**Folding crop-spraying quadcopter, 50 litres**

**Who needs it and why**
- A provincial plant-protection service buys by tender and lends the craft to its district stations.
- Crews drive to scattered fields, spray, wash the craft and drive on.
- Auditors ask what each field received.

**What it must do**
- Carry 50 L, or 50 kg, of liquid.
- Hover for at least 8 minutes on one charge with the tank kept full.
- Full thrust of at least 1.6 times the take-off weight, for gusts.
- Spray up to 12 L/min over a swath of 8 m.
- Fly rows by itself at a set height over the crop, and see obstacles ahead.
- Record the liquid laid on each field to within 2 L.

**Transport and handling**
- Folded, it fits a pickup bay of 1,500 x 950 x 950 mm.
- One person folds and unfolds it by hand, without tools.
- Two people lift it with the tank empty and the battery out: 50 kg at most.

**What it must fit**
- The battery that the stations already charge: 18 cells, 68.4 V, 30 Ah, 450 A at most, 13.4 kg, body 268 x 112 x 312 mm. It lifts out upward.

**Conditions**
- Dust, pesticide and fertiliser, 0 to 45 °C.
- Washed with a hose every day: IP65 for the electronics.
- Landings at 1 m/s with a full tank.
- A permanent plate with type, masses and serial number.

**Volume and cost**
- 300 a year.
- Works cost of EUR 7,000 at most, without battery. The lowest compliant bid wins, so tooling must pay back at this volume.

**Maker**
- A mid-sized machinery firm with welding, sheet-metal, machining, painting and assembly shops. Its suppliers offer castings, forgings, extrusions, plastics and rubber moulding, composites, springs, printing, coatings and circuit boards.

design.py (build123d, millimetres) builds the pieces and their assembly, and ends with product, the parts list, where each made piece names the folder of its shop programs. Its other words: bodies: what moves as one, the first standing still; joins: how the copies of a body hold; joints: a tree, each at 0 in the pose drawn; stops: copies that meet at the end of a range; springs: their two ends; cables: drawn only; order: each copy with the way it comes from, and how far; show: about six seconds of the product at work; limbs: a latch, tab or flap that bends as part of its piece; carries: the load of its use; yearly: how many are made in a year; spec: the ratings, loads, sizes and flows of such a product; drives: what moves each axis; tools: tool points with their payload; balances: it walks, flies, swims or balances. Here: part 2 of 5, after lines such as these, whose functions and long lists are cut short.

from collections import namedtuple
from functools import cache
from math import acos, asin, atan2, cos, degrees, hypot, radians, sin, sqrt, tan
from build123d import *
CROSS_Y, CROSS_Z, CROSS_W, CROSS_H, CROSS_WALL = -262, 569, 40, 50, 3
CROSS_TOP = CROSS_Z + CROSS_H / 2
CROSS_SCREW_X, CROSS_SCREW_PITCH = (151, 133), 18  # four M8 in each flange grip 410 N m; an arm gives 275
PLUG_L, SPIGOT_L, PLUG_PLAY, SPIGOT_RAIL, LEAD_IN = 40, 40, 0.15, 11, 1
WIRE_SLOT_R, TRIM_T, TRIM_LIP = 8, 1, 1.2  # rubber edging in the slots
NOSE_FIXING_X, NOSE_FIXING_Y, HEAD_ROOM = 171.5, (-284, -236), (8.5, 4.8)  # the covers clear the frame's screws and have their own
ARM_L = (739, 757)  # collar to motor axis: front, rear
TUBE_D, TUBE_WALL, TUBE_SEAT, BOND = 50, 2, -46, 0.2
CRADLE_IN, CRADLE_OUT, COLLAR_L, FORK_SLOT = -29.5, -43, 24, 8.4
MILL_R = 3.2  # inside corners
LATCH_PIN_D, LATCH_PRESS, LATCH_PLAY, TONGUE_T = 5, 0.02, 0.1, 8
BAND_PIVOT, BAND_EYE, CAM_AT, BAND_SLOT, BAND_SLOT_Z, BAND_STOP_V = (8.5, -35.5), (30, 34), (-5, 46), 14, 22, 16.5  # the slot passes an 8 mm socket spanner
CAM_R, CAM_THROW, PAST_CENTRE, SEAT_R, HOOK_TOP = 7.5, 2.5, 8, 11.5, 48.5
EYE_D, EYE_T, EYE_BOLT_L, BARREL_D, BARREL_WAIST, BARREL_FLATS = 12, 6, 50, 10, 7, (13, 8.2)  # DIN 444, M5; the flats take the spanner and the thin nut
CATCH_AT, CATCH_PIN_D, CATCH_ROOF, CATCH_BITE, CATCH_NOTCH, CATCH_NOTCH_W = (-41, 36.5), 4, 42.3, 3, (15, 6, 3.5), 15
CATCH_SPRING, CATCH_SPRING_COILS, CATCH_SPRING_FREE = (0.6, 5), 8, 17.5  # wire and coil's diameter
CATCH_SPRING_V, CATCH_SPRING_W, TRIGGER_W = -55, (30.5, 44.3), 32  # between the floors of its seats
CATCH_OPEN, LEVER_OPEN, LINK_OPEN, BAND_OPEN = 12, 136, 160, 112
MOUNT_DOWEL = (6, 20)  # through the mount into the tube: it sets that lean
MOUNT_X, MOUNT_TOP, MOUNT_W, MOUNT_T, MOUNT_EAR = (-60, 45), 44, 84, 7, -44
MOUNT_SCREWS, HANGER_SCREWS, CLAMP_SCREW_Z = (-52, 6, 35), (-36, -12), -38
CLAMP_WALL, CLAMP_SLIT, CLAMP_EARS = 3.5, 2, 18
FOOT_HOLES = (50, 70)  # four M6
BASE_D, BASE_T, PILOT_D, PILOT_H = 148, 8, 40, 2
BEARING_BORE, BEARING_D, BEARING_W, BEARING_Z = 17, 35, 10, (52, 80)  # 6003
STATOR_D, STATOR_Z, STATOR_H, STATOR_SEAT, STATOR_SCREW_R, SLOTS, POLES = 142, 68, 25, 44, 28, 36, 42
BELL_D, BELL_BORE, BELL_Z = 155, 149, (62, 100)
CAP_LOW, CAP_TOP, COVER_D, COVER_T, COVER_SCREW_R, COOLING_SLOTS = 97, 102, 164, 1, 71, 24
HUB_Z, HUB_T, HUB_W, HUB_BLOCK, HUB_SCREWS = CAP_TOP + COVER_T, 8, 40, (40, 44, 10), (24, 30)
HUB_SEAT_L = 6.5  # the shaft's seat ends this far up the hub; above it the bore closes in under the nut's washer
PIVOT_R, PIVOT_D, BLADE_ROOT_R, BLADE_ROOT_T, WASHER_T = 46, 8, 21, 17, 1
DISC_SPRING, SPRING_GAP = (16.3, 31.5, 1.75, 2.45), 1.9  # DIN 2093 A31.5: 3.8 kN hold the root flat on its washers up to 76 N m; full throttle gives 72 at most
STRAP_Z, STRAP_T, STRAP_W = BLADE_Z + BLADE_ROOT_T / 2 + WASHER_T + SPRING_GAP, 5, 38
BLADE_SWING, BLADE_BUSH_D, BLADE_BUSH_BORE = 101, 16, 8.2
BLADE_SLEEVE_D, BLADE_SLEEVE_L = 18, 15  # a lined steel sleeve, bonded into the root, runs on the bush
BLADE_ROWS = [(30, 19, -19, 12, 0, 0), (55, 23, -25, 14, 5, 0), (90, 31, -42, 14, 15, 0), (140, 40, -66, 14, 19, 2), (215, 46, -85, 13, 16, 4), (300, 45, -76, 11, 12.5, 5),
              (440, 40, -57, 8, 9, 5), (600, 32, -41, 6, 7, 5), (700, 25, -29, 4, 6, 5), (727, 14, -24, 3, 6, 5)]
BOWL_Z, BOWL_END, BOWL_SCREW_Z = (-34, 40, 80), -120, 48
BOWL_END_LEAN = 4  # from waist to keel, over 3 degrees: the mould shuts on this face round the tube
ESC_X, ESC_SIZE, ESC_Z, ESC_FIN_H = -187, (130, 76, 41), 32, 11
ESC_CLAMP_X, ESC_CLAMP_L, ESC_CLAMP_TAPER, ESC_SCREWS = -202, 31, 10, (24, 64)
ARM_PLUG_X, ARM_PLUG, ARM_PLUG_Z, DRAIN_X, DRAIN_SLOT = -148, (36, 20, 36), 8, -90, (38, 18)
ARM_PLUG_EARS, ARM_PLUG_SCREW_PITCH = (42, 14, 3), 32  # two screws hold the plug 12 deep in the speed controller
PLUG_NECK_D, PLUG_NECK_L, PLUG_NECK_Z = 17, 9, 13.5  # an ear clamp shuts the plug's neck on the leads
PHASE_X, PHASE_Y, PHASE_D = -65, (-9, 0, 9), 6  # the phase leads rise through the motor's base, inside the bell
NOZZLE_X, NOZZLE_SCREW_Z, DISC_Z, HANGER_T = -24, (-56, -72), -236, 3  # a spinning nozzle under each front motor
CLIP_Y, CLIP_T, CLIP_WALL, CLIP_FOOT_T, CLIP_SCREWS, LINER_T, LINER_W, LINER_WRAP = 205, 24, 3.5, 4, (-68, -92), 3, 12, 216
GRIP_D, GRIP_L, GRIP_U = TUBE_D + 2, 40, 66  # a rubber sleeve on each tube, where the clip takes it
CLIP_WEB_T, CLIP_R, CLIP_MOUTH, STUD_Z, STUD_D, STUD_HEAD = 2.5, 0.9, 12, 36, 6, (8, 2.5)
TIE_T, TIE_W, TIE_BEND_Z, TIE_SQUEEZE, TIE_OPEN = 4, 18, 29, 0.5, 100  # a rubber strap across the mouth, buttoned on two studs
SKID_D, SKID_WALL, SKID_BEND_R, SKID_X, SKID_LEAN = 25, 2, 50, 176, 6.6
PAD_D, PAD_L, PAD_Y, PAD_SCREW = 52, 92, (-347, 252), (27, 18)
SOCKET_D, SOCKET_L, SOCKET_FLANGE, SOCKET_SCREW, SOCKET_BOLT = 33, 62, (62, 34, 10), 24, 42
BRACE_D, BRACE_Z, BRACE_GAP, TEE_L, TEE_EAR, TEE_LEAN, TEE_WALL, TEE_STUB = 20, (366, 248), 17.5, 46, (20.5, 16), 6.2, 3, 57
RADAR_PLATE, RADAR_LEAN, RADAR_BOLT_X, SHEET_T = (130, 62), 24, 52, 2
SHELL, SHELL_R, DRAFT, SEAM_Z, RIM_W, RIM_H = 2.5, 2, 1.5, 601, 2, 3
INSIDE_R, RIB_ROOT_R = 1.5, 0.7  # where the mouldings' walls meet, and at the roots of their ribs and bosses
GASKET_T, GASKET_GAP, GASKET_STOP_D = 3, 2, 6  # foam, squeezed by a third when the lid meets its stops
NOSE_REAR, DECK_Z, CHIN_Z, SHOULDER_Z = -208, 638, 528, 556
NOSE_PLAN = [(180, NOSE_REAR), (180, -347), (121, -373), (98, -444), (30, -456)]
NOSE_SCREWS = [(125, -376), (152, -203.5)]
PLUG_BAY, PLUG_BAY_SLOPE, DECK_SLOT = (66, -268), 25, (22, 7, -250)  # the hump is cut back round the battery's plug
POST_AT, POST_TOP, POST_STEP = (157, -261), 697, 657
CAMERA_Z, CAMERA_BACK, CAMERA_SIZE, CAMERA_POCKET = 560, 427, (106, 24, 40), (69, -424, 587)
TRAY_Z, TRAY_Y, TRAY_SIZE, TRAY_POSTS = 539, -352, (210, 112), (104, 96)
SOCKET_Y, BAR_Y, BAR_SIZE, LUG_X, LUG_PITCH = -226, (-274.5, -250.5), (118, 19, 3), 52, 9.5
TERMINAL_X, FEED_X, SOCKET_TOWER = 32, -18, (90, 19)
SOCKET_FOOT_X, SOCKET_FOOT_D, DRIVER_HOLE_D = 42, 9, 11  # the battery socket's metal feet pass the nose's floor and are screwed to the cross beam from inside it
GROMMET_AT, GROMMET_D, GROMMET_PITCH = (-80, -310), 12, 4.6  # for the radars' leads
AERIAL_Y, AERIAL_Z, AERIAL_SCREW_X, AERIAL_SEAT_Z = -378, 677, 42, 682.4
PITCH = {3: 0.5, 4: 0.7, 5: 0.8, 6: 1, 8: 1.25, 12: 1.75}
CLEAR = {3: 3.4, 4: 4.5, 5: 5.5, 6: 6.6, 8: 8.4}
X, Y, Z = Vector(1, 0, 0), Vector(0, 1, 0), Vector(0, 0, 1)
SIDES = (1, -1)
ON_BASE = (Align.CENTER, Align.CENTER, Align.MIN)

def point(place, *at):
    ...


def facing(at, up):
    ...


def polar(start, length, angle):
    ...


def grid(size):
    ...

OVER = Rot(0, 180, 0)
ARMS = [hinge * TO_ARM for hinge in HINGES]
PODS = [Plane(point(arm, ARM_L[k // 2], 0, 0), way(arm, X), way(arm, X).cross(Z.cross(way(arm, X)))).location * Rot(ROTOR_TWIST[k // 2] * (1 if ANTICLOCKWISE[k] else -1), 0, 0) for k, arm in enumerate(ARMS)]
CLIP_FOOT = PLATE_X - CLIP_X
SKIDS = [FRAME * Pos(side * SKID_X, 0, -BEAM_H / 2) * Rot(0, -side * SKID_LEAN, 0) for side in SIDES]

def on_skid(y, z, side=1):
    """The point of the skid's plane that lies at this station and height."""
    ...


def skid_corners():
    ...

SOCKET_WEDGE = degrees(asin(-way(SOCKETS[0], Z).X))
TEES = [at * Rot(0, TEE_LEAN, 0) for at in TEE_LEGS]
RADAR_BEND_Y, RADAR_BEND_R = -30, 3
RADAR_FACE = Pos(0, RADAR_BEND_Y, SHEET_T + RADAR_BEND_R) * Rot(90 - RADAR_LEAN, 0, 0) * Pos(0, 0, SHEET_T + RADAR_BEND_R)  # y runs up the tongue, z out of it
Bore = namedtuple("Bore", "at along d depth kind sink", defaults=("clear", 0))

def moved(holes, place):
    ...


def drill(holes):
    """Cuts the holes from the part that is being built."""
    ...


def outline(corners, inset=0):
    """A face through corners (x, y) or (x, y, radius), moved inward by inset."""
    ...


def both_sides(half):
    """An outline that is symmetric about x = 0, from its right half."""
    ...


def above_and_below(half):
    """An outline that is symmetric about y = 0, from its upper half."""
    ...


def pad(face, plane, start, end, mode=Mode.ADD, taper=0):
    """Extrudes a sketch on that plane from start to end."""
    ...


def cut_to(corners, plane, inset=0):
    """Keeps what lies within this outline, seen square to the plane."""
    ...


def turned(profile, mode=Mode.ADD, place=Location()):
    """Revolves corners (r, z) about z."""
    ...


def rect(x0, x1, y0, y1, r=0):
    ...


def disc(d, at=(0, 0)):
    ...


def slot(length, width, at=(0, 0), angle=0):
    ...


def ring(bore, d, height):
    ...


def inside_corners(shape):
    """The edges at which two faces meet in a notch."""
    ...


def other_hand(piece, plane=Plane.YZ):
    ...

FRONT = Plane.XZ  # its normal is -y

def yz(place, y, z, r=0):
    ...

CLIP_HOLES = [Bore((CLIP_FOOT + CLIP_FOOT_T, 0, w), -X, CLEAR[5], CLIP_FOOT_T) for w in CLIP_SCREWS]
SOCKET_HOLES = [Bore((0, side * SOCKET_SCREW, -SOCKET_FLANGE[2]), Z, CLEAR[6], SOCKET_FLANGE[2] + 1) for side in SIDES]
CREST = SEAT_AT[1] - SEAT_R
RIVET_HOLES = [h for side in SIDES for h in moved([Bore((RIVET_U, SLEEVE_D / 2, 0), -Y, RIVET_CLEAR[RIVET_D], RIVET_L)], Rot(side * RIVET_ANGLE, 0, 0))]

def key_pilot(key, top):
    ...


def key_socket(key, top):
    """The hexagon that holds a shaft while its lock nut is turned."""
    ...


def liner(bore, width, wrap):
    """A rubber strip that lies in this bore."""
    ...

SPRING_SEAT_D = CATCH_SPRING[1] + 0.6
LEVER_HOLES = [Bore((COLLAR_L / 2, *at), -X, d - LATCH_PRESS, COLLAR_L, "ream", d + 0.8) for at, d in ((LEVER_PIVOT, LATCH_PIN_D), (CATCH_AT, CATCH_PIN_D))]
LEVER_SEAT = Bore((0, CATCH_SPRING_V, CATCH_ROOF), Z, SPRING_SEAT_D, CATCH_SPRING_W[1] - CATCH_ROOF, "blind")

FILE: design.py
@cache
def make_latch_lever():
    with BuildSketch() as side:
        add(outline([(-6, 51), (-30, 45.5, 40), (-56, 47.5, 20), (-66, 52, 1.5), (-67, 48, 1.5), (-59, CATCH_ROOF, 4), (-47, CATCH_ROOF, MILL_R), (-47, 30.5, 5.5), (-36, 30.5, 5), (-29, CREST, MILL_R),
                     (-19, CREST, 2), (-16, 42, MILL_R), (-6, 42)]))
        add(disc(2 * CAM_R, CAM_AT))
        for angle in (150, 210):
            fillet(side.vertices().sort_by_distance(polar(CAM_AT, CAM_R, angle))[0], MILL_R)
    with BuildPart() as part:
        pad(side.sketch.face(), Plane.YZ, -COLLAR_L / 2, COLLAR_L / 2)
        pad(outline(rect(-EYE_T / 2 - 0.2, EYE_T / 2 + 0.2, -17, 12, 3.1)), Plane.XY, 30, 56, Mode.SUBTRACT)
        pad(outline(rect(-FORK_SLOT / 2, FORK_SLOT / 2, -58, -28, 3.5)), Plane.XY, 25, CATCH_ROOF, Mode.SUBTRACT)
        drill([*LEVER_HOLES, LEVER_SEAT])
    return part.part


CATCH_HOOK_W = CATCH_NOTCH_W + CATCH_NOTCH[1] / 2 - 0.3
CATCH_HEEL = yz(Pos(0, *CATCH_AT) * Rot(CATCH_OPEN, 0, 0), -6, CATCH_ROOF - CATCH_AT[1])
CATCH_OUTLINE = [(-33, CATCH_ROOF), (-35, CATCH_ROOF), CATCH_HEEL, (-48, TRIGGER_W, 2), (-62, TRIGGER_W, 1.5), (-62, 27.5, 1.5), (-48, 27.5, 3), (-48, 12.5, 1.5), (-45.5, 12.5),
                 (CRADLE_OUT + CATCH_BITE, CATCH_HOOK_W - 1), (CRADLE_OUT + CATCH_BITE, CATCH_HOOK_W), (CRADLE_OUT - 0.4, CATCH_HOOK_W), (CRADLE_OUT - 0.4, 28, 3), (-33, 34, 3)]
CATCH_HOLES = [Bore((TONGUE_T / 2, *CATCH_AT), -X, CATCH_PIN_D + LATCH_PLAY, TONGUE_T, "ream", CATCH_PIN_D + 0.8), Bore((0, CATCH_SPRING_V, TRIGGER_W), -Z, SPRING_SEAT_D, TRIGGER_W - CATCH_SPRING_W[0], "blind")]


@cache
def make_latch_catch():
    """A trigger under the lever. Its hook rides down the collar's slope into the notch; its toe and heel stop on the lever."""
    with BuildPart() as part:
        pad(outline(CATCH_OUTLINE), Plane.YZ, -TONGUE_T / 2, TONGUE_T / 2)
        drill(CATCH_HOLES)
    return part.part


@cache
def make_catch_spring():
    wire, d = CATCH_SPRING
    return ring(d - 2 * wire, d, CATCH_SPRING_W[1] - CATCH_SPRING_W[0])


CLIP_BORE = GRIP_D + 2 * LINER_T


def clip_half():
    """One side of the parting plane, z = 0, with the ring still full."""
    foot, jaw, mouth, half = CLIP_FOOT, CLIP_BORE / 2 + CLIP_WALL, CLIP_MOUTH, CLIP_T / 2
    ribs = [rect(foot - 1, foot + CLIP_FOOT_T, -101, -39), [(foot + 2, -63), (-5, -30), (-7, -27.5), (foot + 2, -59.5)], [(foot + 1, -44), (-28, -8), (-30, -5.5), (foot + 1, -40)]]
    ribs += [[(mouth + 1, side * 27), (mouth + 1, side * (STUD_Z + 6)), (mouth - 4, side * (STUD_Z + 6)), (mouth - 5, side * 29)] for side in SIDES]  # horns for the strap's studs
    with BuildPart() as walls:
        for rib in ribs:
            pad(outline(rib), Plane.XY, 0, half, taper=1)
        turned([(0, 0), (jaw, 0), (jaw - 0.2, half), (0, half)])
        fillet(inside_corners(walls.part), CLIP_R)  # a quarter of the wall, since more would leave lumps that sink
    with BuildPart() as part:
        pad(disc(300), Plane.XY, 0, CLIP_WEB_T / 2)  # the web, trimmed once it is blended into the walls
        add(walls.part)
        fillet(inside_corners(part.part), RIB_ROOT_R)
        cut_to([(foot + 1, -61), (-22, -40, 20), (mouth - 3, -jaw + 3), (mouth - 3, jaw - 3), (-22, jaw + 7, 26), (-44, 2, 30), (foot + 1, -40)], Plane.XY)
        add(walls.part)
    return part.part


@cache
def make_stowage_clip():
    """A C on two struts, with a web in its parting plane; the slide that cores the screw holes forms the flat foot."""
    foot, bore, jaw, mouth, half = CLIP_FOOT, CLIP_BORE / 2, CLIP_BORE / 2 + CLIP_WALL, CLIP_MOUTH, CLIP_T / 2
    neck, (head, high) = mouth + TIE_T, STUD_HEAD
    with BuildPart() as part:
        add(FRONT.location * clip_half())
        mirror(about=FRONT)
        turned(above_and_below([(0, half), (bore + 0.2, half), (bore, 0)]), Mode.SUBTRACT, FRONT.location)
        pad(outline(both_sides([(0, mouth), (half + 1, mouth - 0.3), (half + 1, 2 * jaw)])), Plane((0, 0, 0), -Y, Z), -2 * jaw, 2 * jaw, Mode.SUBTRACT)
        for side in SIDES:
            turned([(0, mouth - 1), (STUD_D / 2, mouth - 1), (STUD_D / 2, neck), (head / 2, neck), (head / 2, neck + 0.8), (STUD_D / 2 - 0.5, neck + high), (0, neck + high)], place=facing((0, 0, side * STUD_Z), X))
        pad(outline(rect(foot - 5, foot, -110, 0)), FRONT, -CLIP_T, CLIP_T, Mode.SUBTRACT)
        drill(CLIP_HOLES)
    return part.part


@cache
def make_clip_liner():
    return liner(CLIP_BORE, LINER_W, LINER_WRAP)


def tie_face(lift=0):
    """The strap's inner face, or that lifted off it: from stud to stud round the folded tube."""
    r = GRIP_D / 2 - TIE_SQUEEZE
    slope = atan2(TIE_BEND_Z, CLIP_MOUTH) - acos(r / hypot(CLIP_MOUTH, TIE_BEND_Z))
    end, bend = (CLIP_MOUTH + lift, STUD_Z + 9), (CLIP_MOUTH + lift, TIE_BEND_Z + lift * tan(slope / 2))
    return above_and_below([end, bend, ((r + lift) / cos(slope), 0, r + lift)])


TIE_HOLES = [Bore((CLIP_MOUTH, 0, side * STUD_Z), X, STUD_D, TIE_T) for side in SIDES]


@cache
def make_clip_strap():
    with BuildPart() as part:
        pad(outline(tie_face() + tie_face(TIE_T)[::-1]), FRONT, -TIE_W / 2, TIE_W / 2)
        drill(TIE_HOLES)
    return part.part


# ======== Arms and power pods ========
def arm_tube(k):
    """The rivet holes lie at the rotor's lean to the dowel's, so each arm has its own."""
    start, end, r = TUBE_SEAT - ARM_L[k // 2], MOUNT_X[1], TUBE_D / 2
    with BuildPart() as part:
        turned([(r - TUBE_WALL, start), (r - 0.8, start), (r, start + 0.8), (r, end - 0.8), (r - 0.8, end), (r - TUBE_WALL, end)], place=Rot(0, 90, 0))
        pad(slot(ARM_PLUG[0] + PLUG_NECK_L + 13, ARM_PLUG[1] + 3, (ARM_PLUG_X - PLUG_NECK_L / 2, 0)), Plane.XY, 0, TUBE_D, Mode.SUBTRACT)  # for the speed controller's plug
        pad(slot(*DRAIN_SLOT, (DRAIN_X, 0)), Plane.XY, 0, -TUBE_D, Mode.SUBTRACT)  # hose and drain
        drill([Bore((0, 0, r), -Z, MOUNT_DOWEL[0] + 0.02, 2 * TUBE_WALL), *moved(RIVET_HOLES, PODS[k].inverse() * ARMS[k])])
    return part.part


@cache
def make_front_left_tube():
    return arm_tube(0)


@cache
def make_front_right_tube():
    return arm_tube(1)


@cache
def make_rear_left_tube():
    return arm_tube(2)


@cache
def make_rear_right_tube():
    return arm_tube(3)


@cache
def make_tube_sleeve():
    """As shrunk onto the tube, on its lining of glue."""
    return ring(TUBE_D + BOND / 2, GRIP_D, GRIP_L)


@cache
def make_tube_edging():
    r, shape = TUBE_D / 2, lambda margin: slot(*(size + 2 * margin for size in DRAIN_SLOT))
    with BuildPart() as wall:
        turned(rect(r - TUBE_WALL, r, -40, 40), place=Rot(0, 90, 0))
        pad(shape(0.1), Plane.XY, 0, -TUBE_D, Mode.SUBTRACT)
    with BuildPart() as part:
        turned(rect(r - TUBE_WALL - TRIM_T, r + TRIM_T, -30, 30), place=Rot(0, 90, 0))
        pad(shape(TRIM_LIP), Plane.XY, 0, -TUBE_D, Mode.INTERSECT)
        pad(shape(-TRIM_T), Plane.XY, 0, -TUBE_D, Mode.SUBTRACT)
        add(wall.part, mode=Mode.SUBTRACT)
    return part.part


def clamp_section(top, width, thickness, slit=True):
    """The section of a slit ring under a table."""
    with BuildSketch() as sketch:
        Circle(TUBE_D / 2 + CLAMP_WALL)
        add(outline(rect(-width / 2, width / 2, top - thickness, top, 1)))
        add(outline(both_sides([(24, top - thickness), (24, 12)])))
        add(outline(rect(-CLAMP_EARS / 2, CLAMP_EARS / 2, MOUNT_EAR, 0, 2)))
        Circle(TUBE_D / 2, mode=Mode.SUBTRACT)
        if slit:
            add(outline(rect(-CLAMP_SLIT / 2, CLAMP_SLIT / 2, MOUNT_EAR - 1, 0)), mode=Mode.SUBTRACT)
        if top - thickness > TUBE_D / 2 + 8:
            add(outline(both_sides([(20, top - thickness, 1.5), (20, 22.5, 1.5), (8, 29, 10)])), mode=Mode.SUBTRACT)
    return sketch.sketch.face()


def pinch_holes(stations, d):
    ear = (CLAMP_EARS - CLAMP_SLIT) / 2
    return [Bore((x, -CLAMP_EARS / 2, CLAMP_SCREW_Z), Y, CLEAR[d], ear) for x in stations], [Bore((x, CLAMP_SLIT / 2, CLAMP_SCREW_Z), Y, d, ear, "tap") for x in stations]


MOUNT_PINCH = pinch_holes(MOUNT_SCREWS, 5)
FOOT_CLEAR = [Bore((x, y, MOUNT_TOP - MOUNT_T), Z, CLEAR[6], MOUNT_T) for x, y in grid(FOOT_HOLES)]
HANGER_TOP_HOLES = [Bore((x, -CLAMP_EARS / 2, CLAMP_SCREW_Z), Y, CLEAR[5], CLAMP_EARS) for x in HANGER_SCREWS]
MOUNT_TABLE, EAR_HOLES = (MOUNT_TOP, MOUNT_W, MOUNT_T), [*MOUNT_PINCH[0], *MOUNT_PINCH[1], *HANGER_TOP_HOLES]
PILOT_RECESS = Bore((0, 0, MOUNT_TOP), -Z, PILOT_D, PILOT_H + 0.5, "flat")
MOUNT_DOWEL_HOLE = Bore((0, 0, MOUNT_TOP - PILOT_RECESS.depth), -Z, MOUNT_DOWEL[0] - LATCH_PRESS, MOUNT_TOP - PILOT_RECESS.depth - TUBE_D / 2 + 0.5, "ream", MOUNT_DOWEL[0] + 1)


@cache
def make_motor_mount():
    with BuildPart() as part:
        pad(clamp_section(*MOUNT_TABLE), Plane.YZ, *MOUNT_X)
        drill([*EAR_HOLES, *FOOT_CLEAR, PILOT_RECESS, MOUNT_DOWEL_HOLE])
    return part.part


ESC_TABLE = (ESC_Z, ESC_SIZE[1] - 2, 4)
ESC_PINCH = pinch_holes([0], 4)
ESC_HOLES = [Bore((x, y, ESC_Z - 4), Z, CLEAR[4], 4) for x, y in grid(ESC_SCREWS)]


@cache
def make_controller_clamp():
    with BuildPart() as part:
        pad(clamp_section(*ESC_TABLE), Plane.YZ, -ESC_CLAMP_L, ESC_CLAMP_L)
        pad(outline(both_sides([(ESC_CLAMP_L / 2 + z * tan(radians(ESC_CLAMP_TAPER)), z) for z in (-50, 50)])), FRONT, -50, 50, Mode.INTERSECT)
        drill([*ESC_PINCH[0], *ESC_PINCH[1], *ESC_HOLES])
    return part.part


def bought_threads(holes):
    return [{"male": False, "d": h.d, "pitch": PITCH[h.d], "from": list(Vector(h.at)), "to": list(Vector(h.at) + h.along * h.depth)} for h in holes]


def sockets_for(holes, d, depth):
    """The tapped holes of a bought unit that lie behind these clearance holes."""
    return [Bore(Vector(h.at) + h.along * h.depth, h.along, d, depth, "flat") for h in holes]

ARM_PLUG_HOLES = [Bore((ARM_PLUG_X, side * ARM_PLUG_SCREW_PITCH / 2, ESC_Z - ARM_PLUG_EARS[2]), Z, CLEAR[3], ARM_PLUG_EARS[2]) for side in SIDES]
ESC_THREADS, PHASE_OUT_Z = sockets_for(moved(ESC_HOLES, Pos(ESC_CLAMP_X, 0, 0)), 4, 8) + sockets_for(ARM_PLUG_HOLES, 3, 7), ESC_Z + 5
PLUG_MOUTH = ARM_PLUG_X - ARM_PLUG[0] / 2 - PLUG_NECK_L
PLUG_WAYS = [Bore((PLUG_MOUTH, y, PLUG_NECK_Z + z), X, d, PLUG_NECK_L, "flat") for y, z, d in ((3.2, -2, 6), (-3.2, -2, 6), (0, 3.5, 4))]  # plus, minus, signal


def arm_plug_plan(inset=0):
    """One corner is cut off, as a key."""
    x0, x1, y = ARM_PLUG_X - ARM_PLUG[0] / 2, ARM_PLUG_X + ARM_PLUG[0] / 2, ARM_PLUG[1] / 2
    return outline([(x0, -y, 5), (x1, -y, 5), (x1, y - 6), (x1 - 6, y), (x0, y, 5)], inset)


@cache
def make_arm_plug():
    """Fills the tube's slot, so that no lead touches the carbon's edge."""
    with BuildPart() as part:
        pad(arm_plug_plan(), Plane.XY, ARM_PLUG_Z, ARM_PLUG_Z + ARM_PLUG[2])
        chamfer(part.faces().sort_by(Axis.Z)[-1].edges(), LEAD_IN)
        pad(slot(*ARM_PLUG_EARS[:2], (ARM_PLUG_X, 0), 90), Plane.XY, ESC_Z - ARM_PLUG_EARS[2], ESC_Z)
        pad(disc(PLUG_NECK_D, (0, PLUG_NECK_Z)), Plane.YZ, PLUG_MOUTH, ARM_PLUG_X - ARM_PLUG[0] / 2 + 4)
        drill(ARM_PLUG_HOLES + PLUG_WAYS)
    return part.part


@cache
def make_plug_clamp():
    return ring(PLUG_NECK_D, PLUG_NECK_D + 1.2, 7)


@cache
def make_speed_controller():
    (length, width, height), top = ESC_SIZE, ESC_Z + ESC_SIZE[2]
    x0, x1 = ESC_X - length / 2, ESC_X + length / 2
    with BuildPart() as part:
        pad(outline(rect(x0 + 6, x1, -width / 2, width / 2, 5)), Plane.XY, ESC_Z, top)
        pad(outline(rect(x0 + 5, x1 + 1, -width / 2 - 1, width / 2 + 1, 6)), Plane.XY, ESC_Z + 10, ESC_Z + 12)  # the case's seam
        for x, y in grid((length - 13, width - 7)):  # pockets of the case's screws
            pad(disc(11, (ESC_X + 3 + x, y)), Plane.XY, top - 12, top, Mode.SUBTRACT)
            pad(disc(5, (ESC_X + 3 + x, y)), Plane.XY, top - 12, top - 10)
        pad(outline(rect(-width / 2 + 10, width / 2 - 10, ESC_Z + 14, top + 4, 4)), Plane.YZ, x0, x0 + 8)  # position lamp
        pad(outline([(x1 - 1, top - 14), (x1 + 18, top - 9), (x1 + 37, top - 9), (x1 + 37, top + 5, 2), (x1 + 20, top + 5, 3), (x1 + 12, top - 5), (x1 - 1, top - 5)]), FRONT, -24, 24)  # hood over the phase leads
        with Locations(*[(ESC_X + 3 + side * 33, 0, top) for side in SIDES]), GridLocations(5, 18, 9, 4):
            Box(1.8, 15, ESC_FIN_H, align=ON_BASE)
        with Locations((ESC_X + 3, 0, top)):
            Box(18, width - 6, ESC_FIN_H, align=ON_BASE)
        pad(arm_plug_plan(-0.1), Plane.XY, ESC_Z, ARM_PLUG_Z + ARM_PLUG[2] + 0.3, Mode.SUBTRACT)  # the plug's socket
        drill(ESC_THREADS + [Bore((x1, y, PHASE_OUT_Z), -X, PHASE_D + 1, 6, "flat") for y in PHASE_Y])  # sockets for the phase leads' bullet plugs
    return part.part


BASE_TOP, HUB_TOP, SHOULDER_D = MOUNT_TOP + BASE_T, BEARING_Z[1] + BEARING_W, 64
HOUSING_R, PILOT_R, PILOT_Z = BEARING_D / 2 - 0.01, PILOT_D / 2 - 0.03, MOUNT_TOP - PILOT_H  # the bearing seats are N7
BASE_PROFILE = [(HOUSING_R, PILOT_Z + 0.5), (HOUSING_R + 0.5, PILOT_Z), (PILOT_R - 0.5, PILOT_Z), (PILOT_R, PILOT_Z + 0.5), (PILOT_R, MOUNT_TOP), (BASE_D / 2, MOUNT_TOP),
                (BASE_D / 2, BASE_TOP), (SHOULDER_D / 2, BASE_TOP), (SHOULDER_D / 2, STATOR_Z), (STATOR_SEAT / 2, STATOR_Z), (STATOR_SEAT / 2, HUB_TOP - 0.5), (STATOR_SEAT / 2 - 0.5, HUB_TOP),
                (HOUSING_R + 0.5, HUB_TOP), (HOUSING_R, HUB_TOP - 0.5), (HOUSING_R, BEARING_Z[1]), (15, BEARING_Z[1]), (15, BEARING_Z[0] + BEARING_W), (HOUSING_R, BEARING_Z[0] + BEARING_W)]
STATOR_HOLES = [Bore((*polar((0, 0), STATOR_SCREW_R, a), STATOR_Z + 5), -Z, CLEAR[4], 5) for a in (0, 120, 240)]
BOWL_THREADS = [Bore((0, side * BASE_D / 2, BOWL_SCREW_Z), Y * -side, 4, 8, "tap blind") for side in SIDES]
BASE_HOLES = [Bore((*polar((0, 0), 58, a), BASE_TOP), -Z, 24, BASE_T) for a in (0, 28, 152, 208, 332)] + [Bore((PHASE_X, y, BASE_TOP), -Z, PHASE_D + 0.6, BASE_T, sink=PHASE_D + 1.6) for y in PHASE_Y] + \
    [Bore((*polar((0, 0), 47, a), BASE_TOP), -Z, 22, BASE_T) for a in (90, 270)] + [Bore((x, y, BASE_TOP), -Z, 6, BASE_T, "tap") for x, y in grid(FOOT_HOLES)] + \
    [Bore(Vector(h.at) - Z * h.depth, -Z, 4, 8, "tap blind") for h in STATOR_HOLES]


@cache
def make_motor_base():
    with BuildPart() as part:
        turned(BASE_PROFILE)
        drill(BASE_HOLES + BOWL_THREADS)
    return part.part


@cache
def make_motor_stator():
    """A wound lamination stack on its carrier."""
    with BuildPart() as part:
        turned([(STATOR_SEAT / 2 + 0.02, STATOR_Z), (52, STATOR_Z), (52, STATOR_Z + STATOR_H), (46, STATOR_Z + STATOR_H), (46, STATOR_Z + 5), (24, STATOR_Z + 5), (24, STATOR_Z + 14),
                (STATOR_SEAT / 2 + 0.02, STATOR_Z + 14)])
        with Locations((0, 0, STATOR_Z + STATOR_H / 2)):
            with PolarLocations(59, SLOTS):
                Box(16, 8, STATOR_H + 6)  # coils
            with PolarLocations(STATOR_D / 2 - 2.3, SLOTS):
                Box(4, 10, STATOR_H)  # tooth tips
        drill(STATOR_HOLES)
    return part.part


@cache
def make_magnet_ring():
    with BuildPart() as part:
        turned(rect(BELL_BORE / 2, BELL_D / 2, *BELL_Z))
        for a in range(0, 180, 60):  # scallops
            pad(outline(both_sides([(20, BELL_Z[0] - 1), (7, BELL_Z[0] + 5.5, 12)])), Plane(Rot(0, 0, a) * FRONT.location), -BELL_D, BELL_D, Mode.SUBTRACT)
        with Locations((0, 0, STATOR_Z + STATOR_H / 2)), PolarLocations(STATOR_D / 2 + 2.3, POLES):
            Box(3.2, 8.5, STATOR_H)
        drill([Bore((*polar((0, 0), BELL_D / 2, a), BELL_Z[1] - 6), Vector(*polar((0, 0), -1, a)), 3, 1.5, "flat") for a in range(30, 360, 60)])  # balancing holes
    return part.part


SHAFT_END, SHAFT_SHOULDER, SHAFT_THREAD, SHAFT_KEY = STRAP_Z - 0.5, HUB_Z + HUB_SEAT_L - 0.5, 12, (5, 6)
SHAFT_PROFILE = [(0, BEARING_Z[0] - 4), (10.5, BEARING_Z[0] - 4), (11, BEARING_Z[0] - 3.5), (11, BEARING_Z[0]), (BEARING_BORE / 2, BEARING_Z[0]), (BEARING_BORE / 2, HUB_TOP - 0.5),
                 (BEARING_BORE / 2 - 0.02, HUB_TOP), (BEARING_BORE / 2 - 0.02, SHAFT_SHOULDER - 0.5), (BEARING_BORE / 2 - 0.5, SHAFT_SHOULDER), (SHAFT_THREAD / 2, SHAFT_SHOULDER),
                 (SHAFT_THREAD / 2, SHAFT_END - 1.2), (SHAFT_THREAD / 2 - 1.2, SHAFT_END), (0, SHAFT_END)]


@cache
def make_motor_shaft():
    with BuildPart() as part:
        turned(SHAFT_PROFILE)
        extrude(key_socket(SHAFT_KEY, SHAFT_END), -SHAFT_KEY[1], mode=Mode.SUBTRACT)
        drill([key_pilot(SHAFT_KEY, SHAFT_END)])
    return part.part


SPACER_BORE, SPACER_D, SPACER_L = BEARING_BORE + 0.2, 22, BEARING_Z[1] - BEARING_Z[0] - BEARING_W


@cache
def make_bearing_spacer():
    return ring(SPACER_BORE, SPACER_D, SPACER_L)


CAP_PROFILE = [(BEARING_BORE / 2, HUB_TOP), (11, HUB_TOP), (11, HUB_TOP + 2), (26, HUB_TOP + 2), (26, CAP_LOW), (BELL_BORE / 2 - 0.02, CAP_LOW),
               (BELL_BORE / 2 - 0.02, BELL_Z[1]), (BELL_D / 2, BELL_Z[1]), (BELL_D / 2, CAP_TOP), (BEARING_BORE / 2, CAP_TOP)]
SPOKES, NOTCH, NOTCH_DEPTH = 6, (36, 11), 2.5
CAP_WINDOW = [(*polar((0, 0), r, turn), 5.5) for r, turn in ((33, -20), (66, -25), (67, 0), (66, 25), (33, 20))]
COVER_SCREWS = [polar((0, 0), COVER_SCREW_R, 360 / SPOKES * (k + 0.5)) for k in range(SPOKES)]
CAP_HOLES = [Bore((x, y, CAP_TOP), -Z, 5, CAP_TOP - HUB_TOP - 2, "tap") for x, y in grid(HUB_SCREWS)] + [Bore((*at, CAP_TOP), -Z, 3, CAP_TOP - CAP_LOW, "tap") for at in COVER_SCREWS]


@cache
def make_rotor_cap():
    """The spoked top of the bell; the notches in its rim throw the cooling air out under the cover."""
    with BuildPart() as part:
        turned(CAP_PROFILE)
        for k in range(SPOKES):
            pad(Rot(0, 0, 360 / SPOKES * k) * outline(CAP_WINDOW), Plane.XY, CAP_LOW, CAP_TOP, Mode.SUBTRACT)
        with BuildSketch(Plane.XY.offset(CAP_TOP)):
            with PolarLocations(BELL_D / 2, COOLING_SLOTS, 180 / COOLING_SLOTS):
                SlotOverall(*NOTCH)
        extrude(amount=-NOTCH_DEPTH, mode=Mode.SUBTRACT)
        drill(CAP_HOLES)
    return part.part


@cache
def make_motor_cover():
    with BuildPart() as part:
        with BuildSketch():
            Circle(COVER_D / 2)
            Circle(BEARING_BORE / 2 + 0.2, mode=Mode.SUBTRACT)
            for spots, d in ((COVER_SCREWS, CLEAR[3]), (grid(HUB_SCREWS), CLEAR[5]), ([(side * PIVOT_R, 0) for side in SIDES], 10)):
                with Locations(*spots):
                    Circle(d / 2, mode=Mode.SUBTRACT)
        extrude(amount=COVER_T)
    return part.part


HUB_CLEAR = [Bore((x, y, HUB_BLOCK[2]), -Z, CLEAR[5], HUB_BLOCK[2]) for x, y in grid(HUB_SCREWS)]
HUB_BORE = Bore((0, 0, HUB_BLOCK[2]), -Z, SHAFT_THREAD + 0.5, HUB_BLOCK[2])
HUB_SEAT = Bore((0, 0, 0), Z, BEARING_BORE, HUB_SEAT_L, "flat", BEARING_BORE + 0.6)
HUB_HOLES = HUB_CLEAR + [Bore((side * PIVOT_R, 0, HUB_T), -Z, PIVOT_D, HUB_T, "tap") for side in SIDES] + [HUB_BORE]


@cache
def make_blade_hub():
    with BuildPart() as part:
        pad(slot(2 * PIVOT_R + HUB_W, HUB_BLOCK[1]), Plane.XY, 0, HUB_T)
        pad(outline(rect(-HUB_BLOCK[0] / 2, HUB_BLOCK[0] / 2, -HUB_BLOCK[1] / 2, HUB_BLOCK[1] / 2)), Plane.XY, HUB_T, HUB_BLOCK[2])
        drill([*HUB_HOLES, HUB_SEAT])
    return part.part


@cache
def make_blade_strap():
    with BuildPart() as part:
        with BuildSketch():
            SlotOverall(2 * PIVOT_R + STRAP_W, STRAP_W)
            with GridLocations(0, 17, 1, 2):
                SlotOverall(66, 8, mode=Mode.SUBTRACT)
            with GridLocations(2 * PIVOT_R, 0, 2, 1):
                Circle(CLEAR[8] / 2, mode=Mode.SUBTRACT)
        extrude(amount=STRAP_T)
    return part.part


@cache
def make_friction_washer():
    return ring(BLADE_BUSH_D + 0.2, HUB_W, WASHER_T)


BLADE_BUSH_R, BLADE_BUSH_L = BLADE_BUSH_D / 2 - 0.02, BLADE_ROOT_T + 2 * WASHER_T + SPRING_GAP


@cache
def make_blade_bush():
    """The blade bolt clamps it solid, so the disc spring alone sets the clamp on the root, and the blade's drag."""
    return ring(BLADE_BUSH_BORE, 2 * BLADE_BUSH_R, BLADE_BUSH_L)


@cache
def make_blade_sleeve():
    return ring(BLADE_BUSH_D, BLADE_SLEEVE_D, BLADE_SLEEVE_L)


@cache
def make_disc_spring():
    """As fitted: the strap has pressed it 0.55 down from its free height."""
    bore, d, t, _ = DISC_SPRING
    with BuildPart() as part:
        turned([(bore / 2, SPRING_GAP - t), (d / 2, 0), (d / 2, t), (bore / 2, SPRING_GAP)])
    return part.part


def aerofoil(x, leading, trailing, thickness, pitch, rise):
    chord, camber = leading - trailing, 0.04 * min(pitch / 9, 1)
    stations = (1, 0.75, 0.5, 0.28, 0.12, 0.03)
    half = [0.4 + (thickness - 0.8) * 1.3 * sqrt(s) * (1 - s) for s in stations]
    upper, lower = ([(leading - s * chord, chord * camber * 4 * s * (1 - s) + side * h) for s, h in zip(stations, half)] for side in SIDES)
    spots = [point(Pos(x, 0, rise) * Rot(pitch, 0, 0), 0, y, z) for y, z in [*upper, (leading, 0), *lower[::-1]]]
    return Face(Wire([Edge.make_spline(spots, parameters=list(range(len(spots)))), Edge.make_line(spots[-1], spots[0])]))


@cache
def make_anticlockwise_blade():
    with BuildPart() as part:
        loft([aerofoil(*row) for row in BLADE_ROWS])
        pad(outline([(-BLADE_ROOT_R, -BLADE_ROOT_R, 20.9), (44, -BLADE_ROOT_R), (62, 0, 10), (44, BLADE_ROOT_R), (-BLADE_ROOT_R, BLADE_ROOT_R, 20.9)]), Plane.XY, -BLADE_ROOT_T / 2, BLADE_ROOT_T / 2)
        drill([Bore((0, 0, BLADE_ROOT_T / 2), -Z, BLADE_SLEEVE_D + BOND / 2, BLADE_ROOT_T)])
    return part.part


@cache
def make_clockwise_blade():
    return other_hand(make_anticlockwise_blade(), Plane.XZ)


BOWL_RIM = [(110, 59), (-52, 59, 40), (-84, 76, 8), (-99, 76, 8), (-128, 20)]
GUARD_SLEEVE = (4.2, 6, 7)  # takes the screw's force past the foam
BOWL_HOLES = [h for side in SIDES for h in (Bore((0, side * 90, BOWL_SCREW_Z), Y * -side, 10, 9, "flat"), Bore((0, side * 81, BOWL_SCREW_Z), Y * -side, *GUARD_SLEEVE[1:]))]


def bowl_envelope():
    low, waist, top = BOWL_Z
    rim = [(92, 30, 14), (42, 87, 70), (-44, 87, 70), (-92, 40, 26), (BOWL_END, 38, 4)]
    bilge = [(88, 33, 12), (45, 73, 65), (-44, 73, 70), (-92, 37, 26), (BOWL_END + BOWL_END_LEAN / 2, 35, 4)]
    keel = [(82, 36, 10), (48, 48, 60), (-44, 48, 70), (-92, 33, 26), (BOWL_END + BOWL_END_LEAN, 32, 4)]
    section = lambda z, corners, inset=0: Plane.XY.offset(z) * outline(above_and_below(corners), inset)
    with BuildPart() as part:
        loft([section(low, keel), section((low + waist) / 2, bilge), section(waist, rim)])
        loft([section(waist, rim), section(top, rim, -1.2)], ruled=True)
        for side in SIDES:  # a facet on each flank
            pad(outline([(side * y, z) for y, z in ((45, low - 1), (92, waist - 1), (100, low - 1))]), Plane.YZ, BOWL_END, 110, Mode.SUBTRACT)
        pad(outline([*BOWL_RIM, (-128, 90), (110, 90)]), FRONT, -100, 100, Mode.SUBTRACT)
    return part.part


@cache
def make_motor_guard():
    """The bead-foam bowl that takes knocks for the motor."""
    with BuildPart() as part:
        add(bowl_envelope())
        turned([(0, MOUNT_TOP - 1), (BASE_D / 2 - 0.2, MOUNT_TOP - 1), (BASE_D / 2 + 0.1, BASE_TOP + 1), (80, BASE_TOP + 3), (80.8, 85), (0, 85)], Mode.SUBTRACT)
        loft([Plane.XY.offset(z) * outline(rect(-x0, x1, -w, w, 5)) for z, x0, x1, w in ((-26.5, 64, 49, 26), (0, 65, 50, 31), (MOUNT_TOP + 1, 66, 51, 46))], ruled=True, mode=Mode.SUBTRACT)
        pad(outline(both_sides([(27.5, 90), (25.3, -25.5, 24)])), Plane.YZ, BOWL_END - 5, -58, Mode.SUBTRACT)
        pad(outline(rect(BOWL_END + 8, 50, -16, 16, 6)), Plane.XY, -20, BOWL_Z[0] - 1, Mode.SUBTRACT, taper=2)  # for the clamp's ears and the hose
        drill(BOWL_HOLES)
    return part.part


@cache
def make_guard_sleeve():
    return ring(*GUARD_SLEEVE)


NOZZLE_HOLES = [Bore((NOZZLE_X, -CLAMP_EARS / 2, z), Y, CLEAR[5], CLAMP_EARS) for z in NOZZLE_SCREW_Z]
HANGER_HOLES = HANGER_TOP_HOLES + NOZZLE_HOLES
NOZZLE_INLET, NOZZLE_PLUG = (NOZZLE_X - 34, 0, -128), ((NOZZLE_X - 17, 0, -100), -X)


def receptacle(at, outward, d=8):
    """Adds a keyed round socket, whose mouth lies here, to the bought unit that is being built."""
    place = Plane(at, z_dir=outward)
    pad(disc(d), place, -8, 0)
    pad(outline([(-d / 2 + 1.5, -d / 2 + 1.5, 2), (d / 2 - 1.5, -d / 2 + 1.5, 2), (d / 2 - 1.5, d / 2 - 1.5, 2), (-d / 2 + 1.5, d / 2 - 1.5)]), place, -1.5, 0, Mode.SUBTRACT)


@cache
def make_nozzle_hanger():
    with BuildPart() as part:
        with BuildSketch():
            add(outline([(NOZZLE_X + x, z, r) for x, z, r in both_sides([(21, CLAMP_SCREW_Z + 5.5, 4), (21, -48, 6), (9, -82, 7)])]))
            with Locations(*[(h.at[0], h.at[2]) for h in HANGER_HOLES]):
                Circle(CLEAR[5] / 2, mode=Mode.SUBTRACT)
        extrude(amount=HANGER_T)
    return part.part


@cache
def make_nozzle_body():
    """Stalk, motor housing and shroud; the liquid runs from the barb down the wall to the disc's well."""
    axis = Pos(NOZZLE_X, 0, 0)
    with BuildPart() as part:
        turned([(0, -84), (12, -84), (13, -112, 40), (26, -158, 30), (26, -184), (24, -184), (24, -187), (26, -187), (25, -196), (19, -206, 6), (20, -220), (34, DISC_Z + 5), (34, DISC_Z + 3), (0, DISC_Z + 3)], place=axis)
        pad(outline(rect(NOZZLE_X - 10, NOZZLE_X + 10, -86, MOUNT_EAR - 3, 4)), FRONT, -CLAMP_EARS / 2, CLAMP_EARS / 2)
        pad(outline(rect(NOZZLE_INLET[0] - 6, NOZZLE_X - 10, -166, -146, 4)), FRONT, -7, 7)  # anti-drip valve
        pad(disc(7, NOZZLE_INLET[:2]), Plane.XY, -150, NOZZLE_INLET[2])
        receptacle(*NOZZLE_PLUG, 12)
        turned([(0, -160), (16.5, -160), (16.5, -192), (3.05, -192), (3.05, DISC_Z + 3), (0, DISC_Z + 3)], Mode.SUBTRACT, axis)
        path = [Vector(NOZZLE_INLET), Vector(NOZZLE_INLET[0], 0, -158), Vector(NOZZLE_X - 21, 0, -162), Vector(NOZZLE_X - 20, 0, -194), Vector(NOZZLE_X - 8, 0, -206), Vector(NOZZLE_X - 8, 0, DISC_Z + 2)]
        drill([Bore(a - (b - a).normalized(), (b - a).normalized(), 4 - 0.1 * (k % 2), (b - a).length + 2) for k, (a, b) in enumerate(zip(path, path[1:]))] + NOZZLE_HOLES)
    return part.part


@cache
def make_spray_disc():
    with BuildPart() as part:
        turned([(0, -160.2), (16, -160.2), (16, -191.8), (3, -191.8), (3, DISC_Z - 2), (14, DISC_Z - 2), (36, DISC_Z + 1), (36, DISC_Z - 3), (16, DISC_Z - 8), (0, DISC_Z - 8)])
        with Locations((0, 0, DISC_Z - 2)), PolarLocations(25, 12):
            Box(20, 1.5, 3.5, align=ON_BASE)
    return part.part


# ======== Landing gear ========
def skid_points():
    """The corners of the centre line in the skid's own plane, x = 0."""
    spots = [point(SKIDS[0].inverse(), on_skid(*c)) for c in skid_corners()]
    for end, near in ((0, 1), (-1, -2)):
        spots[end] += (spots[near] - spots[end]).normalized() * SOCKET_FLANGE[2]
    return spots


SKID_HOLE_AT = SOCKET_BOLT - SOCKET_FLANGE[2]


@cache
def make_skid():
    spots = skid_points()
    with BuildPart() as part:
        with BuildLine() as line:
            FilletPolyline(*spots, radius=SKID_BEND_R)
        with BuildSketch(Plane(spots[0], z_dir=spots[1] - spots[0])):
            Circle(SKID_D / 2)
            Circle(SKID_D / 2 - SKID_WALL, mode=Mode.SUBTRACT)
        sweep(path=line.wire())
        drill([Bore(spots[end] + (spots[near] - spots[end]).normalized() * SKID_HOLE_AT + X * SKID_D, -X, CLEAR[6], 2 * SKID_D) for end, near in ((0, 1), (-1, -2))])
    return part.part


SOCKET_BOLT_HOLES = [Bore((SOCKET_D / 2 + 1, 0, -SOCKET_BOLT), -X, CLEAR[5], SOCKET_D + 2)]


@cache
def make_leg_socket():
    length, width, thickness = SOCKET_FLANGE
    with BuildPart() as part:
        pad(outline(rect(-width / 2 - 1, width / 2 + 1, -length / 2, length / 2, 12)), Plane.XY, -thickness, 5)
        split(bisect_by=Plane.XY.rotated((0, SOCKET_WEDGE, 0)), keep=Keep.BOTTOM)
        with BuildSketch(Plane.XY.offset(-thickness)):
            Circle(SOCKET_D / 2)
            add(outline(above_and_below(both_sides([(SOCKET_D / 2 + 1, 5.5), polar((0, 0), SOCKET_D / 2, 43)]))))  # lands for the bolt's head and nut
            Circle(SKID_D / 2 + 0.15, mode=Mode.SUBTRACT)
        extrude(amount=thickness - SOCKET_L)
        drill(SOCKET_HOLES + SOCKET_BOLT_HOLES)
    return part.part


PAD_BORE = SKID_D - 0.6  # squeezed onto the tube
PAD_HOLES = [Bore((x, y, 7), -Z, CLEAR[3], 7) for x, y in grid((2 * PAD_SCREW[0], 2 * PAD_SCREW[1]))]


@cache
def make_foot_pad():
    """One half of a waisted rubber roller."""
    r, end = PAD_D / 2, PAD_L / 2
    with BuildPart() as part:
        turned(above_and_below([(PAD_BORE / 2, end), (r - 5, end), (r, end - 6, 4), (r, 13, 3), (r - 3.5, 9, 3)]), place=Rot(0, 90, 0))
        split(bisect_by=Plane.XY)
        for h in PAD_HOLES:
            pad(disc(8, h.at[:2]), Plane.XY, h.at[2], r, Mode.SUBTRACT, taper=-1)
        drill(PAD_HOLES)
    return part.part


TEE_LEG, TEE_GAP, TEE_EAR_T, TEE_BOSS_L = Rot(0, -TEE_LEAN, 0), 0.5, 4.5, 11
TEE_HOLES = [Bore((TEE_EAR_T - z * tan(radians(TEE_LEAN)), y, z), -X, CLEAR[4], 2 * TEE_EAR_T) for y, z in grid((2 * TEE_EAR[0], 2 * TEE_EAR[1]))]


def tee_pilots():
    """For thread-forming screws."""
    with BuildPart() as part:
        for h in TEE_HOLES:
            pad(disc(3.5, h.at[1:]), Plane.YZ, h.at[0] - TEE_EAR_T + 1, h.at[0] - TEE_EAR_T - TEE_BOSS_L - 1, taper=0.6)
    return part.part


def half_collar():
    """For the leaning leg, drafted along x."""
    with BuildPart() as part:
        pad(disc(SKID_D + 2 * TEE_WALL), Plane(TEE_LEG), -TEE_L, TEE_L)
        cut_to(above_and_below([(-5, TEE_L / 2), (25, TEE_L / 2 - 1)]), FRONT)
        for h in TEE_HOLES[:2]:
            pad(slot(2 * TEE_EAR[0] + 11, 11, (0, h.at[2])), Plane.YZ, h.at[0], h.at[0] - 6, taper=-2)
        split(bisect_by=Plane(TEE_LEG * Plane.YZ.location).offset(TEE_GAP))
        pad(disc(SKID_D), Plane(TEE_LEG), -TEE_L, TEE_L, Mode.SUBTRACT)
    return part.part


@cache
def make_brace_cap():
    with BuildPart() as part:
        add(half_collar())
        drill(TEE_HOLES)
    return part.part


@cache
def make_brace_tee():
    with BuildPart() as socket:
        pad(disc(BRACE_D + 0.15), Plane.YZ, -8, -TEE_STUB, taper=-0.6)
        pad(disc(SKID_D + 2 * TEE_WALL), Plane(TEE_LEG), -TEE_L, TEE_L, Mode.SUBTRACT)
    with BuildPart() as part:
        add(OVER * half_collar())
        pad(disc(BRACE_D + 4.6), Plane.YZ, -TEE_STUB, -8, taper=-0.6)
        pad(disc(SKID_D), Plane(TEE_LEG), -TEE_L, TEE_L, Mode.SUBTRACT)
        fillet(inside_corners(part.part).sort_by(SortBy.LENGTH)[-1], INSIDE_R)  # round the stub
        for h in TEE_HOLES:
            pad(disc(8.4, h.at[1:]), Plane.YZ, h.at[0] - TEE_EAR_T - TEE_BOSS_L, h.at[0] - TEE_EAR_T - 2, taper=-1)
        loft([Plane.YZ.offset(x) * outline(rect(-t / 2, t / 2, -h, h)) for x, t, h in ((-12, 2.6, 20), (-46, 1.8, 12))])  # gussets
        add(socket.part, mode=Mode.SUBTRACT)
        pad(disc(SKID_D), Plane(TEE_LEG), -TEE_L, TEE_L, Mode.SUBTRACT)
        fillet(inside_corners(part.part), RIB_ROOT_R)
        add(tee_pilots(), mode=Mode.SUBTRACT)
    return part.part


RADAR_BOLT_HOLES = [Bore((side * RADAR_BOLT_X, 0, -BRACE_D / 2 - SHEET_T), Z, CLEAR[4], BRACE_D + SHEET_T) for side in SIDES]


def brace(k):
    reach = round(TEES[2 * k].position.X - BRACE_GAP)
    with BuildPart() as part:
        pad(disc(BRACE_D), Plane.YZ, -reach, reach)
        pad(disc(BRACE_D - 4), Plane.YZ, -reach, reach, Mode.SUBTRACT)
        drill([] if k else RADAR_BOLT_HOLES)
    return part.part


@cache
def make_front_brace():
    return brace(0)


@cache
def make_rear_brace():
    return brace(1)


TONGUE_W, TONGUE_L = 44, 66
TERRAIN_HOLES = [Bore((side * 34, -18, SHEET_T), -Z, CLEAR[3], SHEET_T) for side in SIDES]
OBSTACLE_HOLES = [Bore((side * 14, 50, -SHEET_T), Z, CLEAR[3], SHEET_T) for side in SIDES]
RADAR_PLAN = both_sides([(RADAR_PLATE[0] / 2, 18, 5), (RADAR_PLATE[0] / 2, 18 - RADAR_PLATE[1], 5), (TONGUE_W / 2 + 3, 18 - RADAR_PLATE[1], 2), (TONGUE_W / 2 + 3, RADAR_BEND_Y + 3, 1.4),
                         (TONGUE_W / 2, RADAR_BEND_Y + 3, 1.4), (TONGUE_W / 2, RADAR_BEND_Y)])


@cache
def make_radar_bracket():
    with BuildPart() as part:
        pad(outline(RADAR_PLAN), Plane.XY, 0, SHEET_T)
        root = FRONT.offset(-RADAR_BEND_Y) * outline(rect(-TONGUE_W / 2, TONGUE_W / 2, 0, SHEET_T))
        revolve(root, Axis((0, RADAR_BEND_Y, SHEET_T + RADAR_BEND_R), -X), 90 + RADAR_LEAN)
        pad(outline(both_sides([(TONGUE_W / 2, 0), (TONGUE_W / 2, TONGUE_L, 5)])), Plane(RADAR_FACE), -SHEET_T, 0)
        drill(TERRAIN_HOLES + moved(OBSTACLE_HOLES, RADAR_FACE) + [h._replace(at=(h.at[0], 0, 0), depth=SHEET_T) for h in RADAR_BOLT_HOLES])
    return part.part


OBSTACLE_THREADS, TERRAIN_THREADS = sockets_for(OBSTACLE_HOLES, 3, 6), sockets_for(TERRAIN_HOLES, 3, 6)
OBSTACLE_PLUG, TERRAIN_PLUG = ((-35, 20, 4.5), -X), ((-48, 4, -8), -X)


@cache
def make_obstacle_radar():
    with BuildPart() as part:
        pad(outline(rect(-32, 32, 12, 78, 3)), Plane.XY, 0, 9)
        receptacle(*OBSTACLE_PLUG)
        drill(OBSTACLE_THREADS)
    return part.part


@cache
def make_terrain_radar():
    with BuildPart() as part:
        pad(outline(rect(-45, 45, -42, 14, 4)), Plane.XY, 0, -15)
        with Locations((0, -42, -5)), GridLocations(8, 0, 10, 1):
            Box(3, 5, 8, mode=Mode.SUBTRACT)
        receptacle(*TERRAIN_PLUG)
        drill(TERRAIN_THREADS)
    return part.part


# ======== Nose ========
NOSE_OUTLINE = both_sides(NOSE_PLAN)
NOSE_BOSSES = [(side * x, y) for x, y in NOSE_SCREWS for side in SIDES]
LID_Z, FLOOR_Z, BOSS_D, LID_BOSS_H, TUB_BOSS_H, PILOT_HOLE_D = SEAM_Z + GASKET_GAP, CROSS_TOP + SHELL, 8, 4, 8, 2.4


def drafted(corners, start, end, inset):
    """Walls on this plan that lean in from start to end."""
    foot, top = ([Vector(v.X, v.Y, z) for v in outline(corners, inset + abs(z - start) * tan(radians(DRAFT))).vertices()] for z in (start, end))
    walls = [(foot[k - 1], foot[k], top[k], top[k - 1]) for k in range(len(foot))]
    add(Solid(Shell([Face(Wire.make_polygon(face)) for face in (foot, top, *walls)])))


def rounded(body, inset, edge_r, corner_r):
    """The body at this inset, with its edges rounded and its inside corners filled."""
    solid = body(inset + edge_r).solid().offset_3d([], edge_r)
    return solid.fillet(corner_r, inside_corners(solid))


def room(body):
    """The hollow of a shell."""
    return rounded(body, SHELL, INSIDE_R, SHELL_R)


@cache
def skin(body, parting, keep):
    """A shell's outside, up to the parting."""
    with BuildPart() as part:
        add(rounded(body, 0, SHELL_R, INSIDE_R))
        split(bisect_by=Plane.XY.offset(parting), keep=keep)
    return part.part

def lid_body(inset):
    """The upper nose shell as a solid; with an inset, the room inside it."""
    with BuildPart() as hump:
        pad(outline([(-480, LID_Z - 9), (-480, 613.5), (-390, 682), (-310, 688), (-232, DECK_Z), (-232, LID_Z - 9)], inset), Plane.YZ, -200, 200)
        cut_to(both_sides([(190, LID_Z - 9), (190, 601), (58, 686.5), (40, 700)]), FRONT, inset)
        bay = both_sides([(PLUG_BAY[0] + 10, -200), (PLUG_BAY[0], PLUG_BAY[1], 12)])
        loft([Plane.XY.offset(z) * outline(bay, -inset / cos(radians(PLUG_BAY_SLOPE)) - (z - DECK_Z) * tan(radians(PLUG_BAY_SLOPE))) for z in (DECK_Z - 8, POST_TOP)], ruled=True, mode=Mode.SUBTRACT)
    with BuildPart() as roof:
        pad(outline([(-480, LID_Z - 9), (-480, 613.5), (-447.8, DECK_Z), (-190, DECK_Z), (-190, LID_Z - 9)], inset), Plane.YZ, -200, 200)
        add(hump.part)
    with BuildPart() as part:
        drafted(NOSE_OUTLINE, LID_Z, POST_TOP, inset)
        add(roof.part, mode=Mode.INTERSECT)
        for side in SIDES:
            post = [(0, DECK_Z - 5), (21 - inset, DECK_Z - 5), (19.8 - inset, POST_STEP - inset), (17.3 - inset, POST_STEP + 1.5 - inset), (15.5 - inset, POST_TOP - inset, 3 - inset), (0, POST_TOP - inset)]
            turned(post, place=Pos(side * POST_AT[0], POST_AT[1], 0))
    return part.part


def nose_rim(z, height, boss_height):
    """The flange of a nose shell with its four screw bosses."""
    with BuildPart() as part:
        drafted(NOSE_OUTLINE, z, z + height, -RIM_W)
        for at in NOSE_BOSSES:
            pad(disc(BOSS_D, at), Plane.XY, z, z + boss_height, taper=DRAFT)
    return part.part


def lid_envelope():
    with BuildPart() as part:
        add(skin(lid_body, LID_Z, Keep.TOP))
        add(nose_rim(LID_Z, RIM_H, LID_BOSS_H))
        pad(slot(*DECK_SLOT[:2], (0, DECK_SLOT[2])), Plane.XY, DECK_Z - 1, DECK_Z + 1, Mode.SUBTRACT, taper=-DRAFT)
        for h in AERIAL_HOLES:  # level seats for the screws' heads
            pad(disc(6.5, h.at[:2]), Plane.XY, AERIAL_SEAT_Z, AERIAL_SEAT_Z + 2, Mode.SUBTRACT)
    return part.part


def socket_tower(margin=0):
    return outline([(x, SOCKET_Y + y, r) for x, y, r in both_sides([(SOCKET_TOWER[0] / 2, side * SOCKET_TOWER[1] / 2, 5) for side in SIDES])], -margin)


LID_HOLES = [Bore((*at, LID_Z + LID_BOSS_H), -Z, CLEAR[3], LID_BOSS_H) for at in NOSE_BOSSES]
AERIAL_HOLES = [Bore((side * AERIAL_SCREW_X, AERIAL_Y, AERIAL_SEAT_Z), -Z, CLEAR[3], AERIAL_SEAT_Z - AERIAL_Z) for side in SIDES]
AERIAL_THREADS = sockets_for(AERIAL_HOLES, 3, 6)


@cache
def make_radio_aerial():
    with BuildPart() as part:
        pad(slot(2 * AERIAL_SCREW_X + 20, 16, (0, AERIAL_Y)), Plane.XY, AERIAL_Z - 8, AERIAL_Z)
        drill(AERIAL_THREADS)
    return part.part


@cache
def make_nose_lid():
    with BuildPart() as part:
        add(lid_envelope())
        add(room(lid_body), mode=Mode.SUBTRACT)
        pad(socket_tower(1), Plane.XY, DECK_Z - SHELL - 1, DECK_Z + 1, Mode.SUBTRACT, taper=DRAFT)  # for the battery socket
        for h in AERIAL_HOLES:
            pad(disc(7.4, h.at[:2]), Plane.XY, AERIAL_Z, AERIAL_SEAT_Z - 1, taper=-DRAFT)
        drill(LID_HOLES + AERIAL_HOLES)
    return part.part


def tub_body(inset):
    """The lower nose shell as a solid: a shallow floor over the cross beam, two shoulders, and the chin with the camera's pocket."""
    top, (pocket_x, pocket_y, pocket_z) = SEAM_Z + 9, CAMERA_POCKET
    with BuildPart() as chin:
        pad(outline([(-286, top), (-288, CHIN_Z), (-368, CHIN_Z), (-399, 512), (-446, 556), (-480, 556), (-480, top)], inset), Plane.YZ, -200, 200)
        cut_to(both_sides([(136, top), (133, 500)]), FRONT, inset)
        pad(outline(both_sides([(pocket_x + 20, 500), (pocket_x, CHIN_Z)]), -inset), FRONT, 280, 500, Mode.SUBTRACT)
    with BuildPart() as belly:
        pad(outline([(-190, top), (-190, CROSS_TOP), (-326, CROSS_TOP), (-327, SHOULDER_Z), (-400, SHOULDER_Z), (-400, top)], inset), Plane.YZ, -200, 200)
        add(chin.part)
    with BuildPart() as pocket:
        pad(outline(both_sides([(pocket_x + 3, 490), (pocket_x, pocket_z, 14)]), -inset), FRONT, 380, 500)
        cut_to([(pocket_y + 2.5, 480), (pocket_y, 600), (-510, 600), (-510, 480)], Plane.YZ, -inset)
    with BuildPart() as part:
        drafted(NOSE_OUTLINE, SEAM_Z, 505, inset)
        add(belly.part, mode=Mode.INTERSECT)
        add(pocket.part, mode=Mode.SUBTRACT)
    return part.part


def head_room(side, wall=0):
    """A blister over the cross beam's screws."""
    margin, high = (size + wall for size in HEAD_ROOM)
    x0, x1 = sorted(side * x for x in (CROSS_SCREW_X[1] - margin, CROSS_SCREW_X[0] + margin))
    y = CROSS_SCREW_PITCH / 2 + margin
    return Solid.extrude_taper(Plane.XY.offset(CROSS_TOP) * outline(rect(x0, x1, CROSS_Y - y, CROSS_Y + y, 5 + wall)), Z * high, DRAFT)


def tub_envelope():
    with BuildPart() as part:
        add(skin(tub_body, SEAM_Z, Keep.BOTTOM))
        add(nose_rim(SEAM_Z, -RIM_H, -TUB_BOSS_H))
        add([head_room(side) for side in SIDES], mode=Mode.SUBTRACT)
    return part.part


TRAY_HOLES = [Bore((x, TRAY_Y + y, TRAY_Z + SHEET_T), -Z, CLEAR[3], SHEET_T) for x, y in grid(TRAY_POSTS)]
NOSE_FLOOR_HOLES = [Bore((side * NOSE_FIXING_X, y, FLOOR_Z), -Z, CLEAR[4], SHELL) for y in NOSE_FIXING_Y for side in SIDES]
BATTERY_SOCKET_HOLES = [Bore((side * 52, SOCKET_Y, CROSS_TOP), Z, CLEAR[4], SHELL) for side in SIDES]
CAMERA_HOLES = [Bore((side * 22, -438, CAMERA_POCKET[2] + SHELL), -Z, CLEAR[3], SHELL) for side in SIDES]
SOCKET_FEET = [Bore((side * SOCKET_FOOT_X, CROSS_Y, CROSS_TOP), Z, SOCKET_FOOT_D + 0.6, SHELL) for side in SIDES]
TUB_HOLES = NOSE_FLOOR_HOLES + BATTERY_SOCKET_HOLES + SOCKET_FEET + CAMERA_HOLES + [Bore((0, -438, CAMERA_POCKET[2] + SHELL), -Z, 8, SHELL), Bore((*GROMMET_AT, CHIN_Z + SHELL), -Z, GROMMET_D, SHELL)]
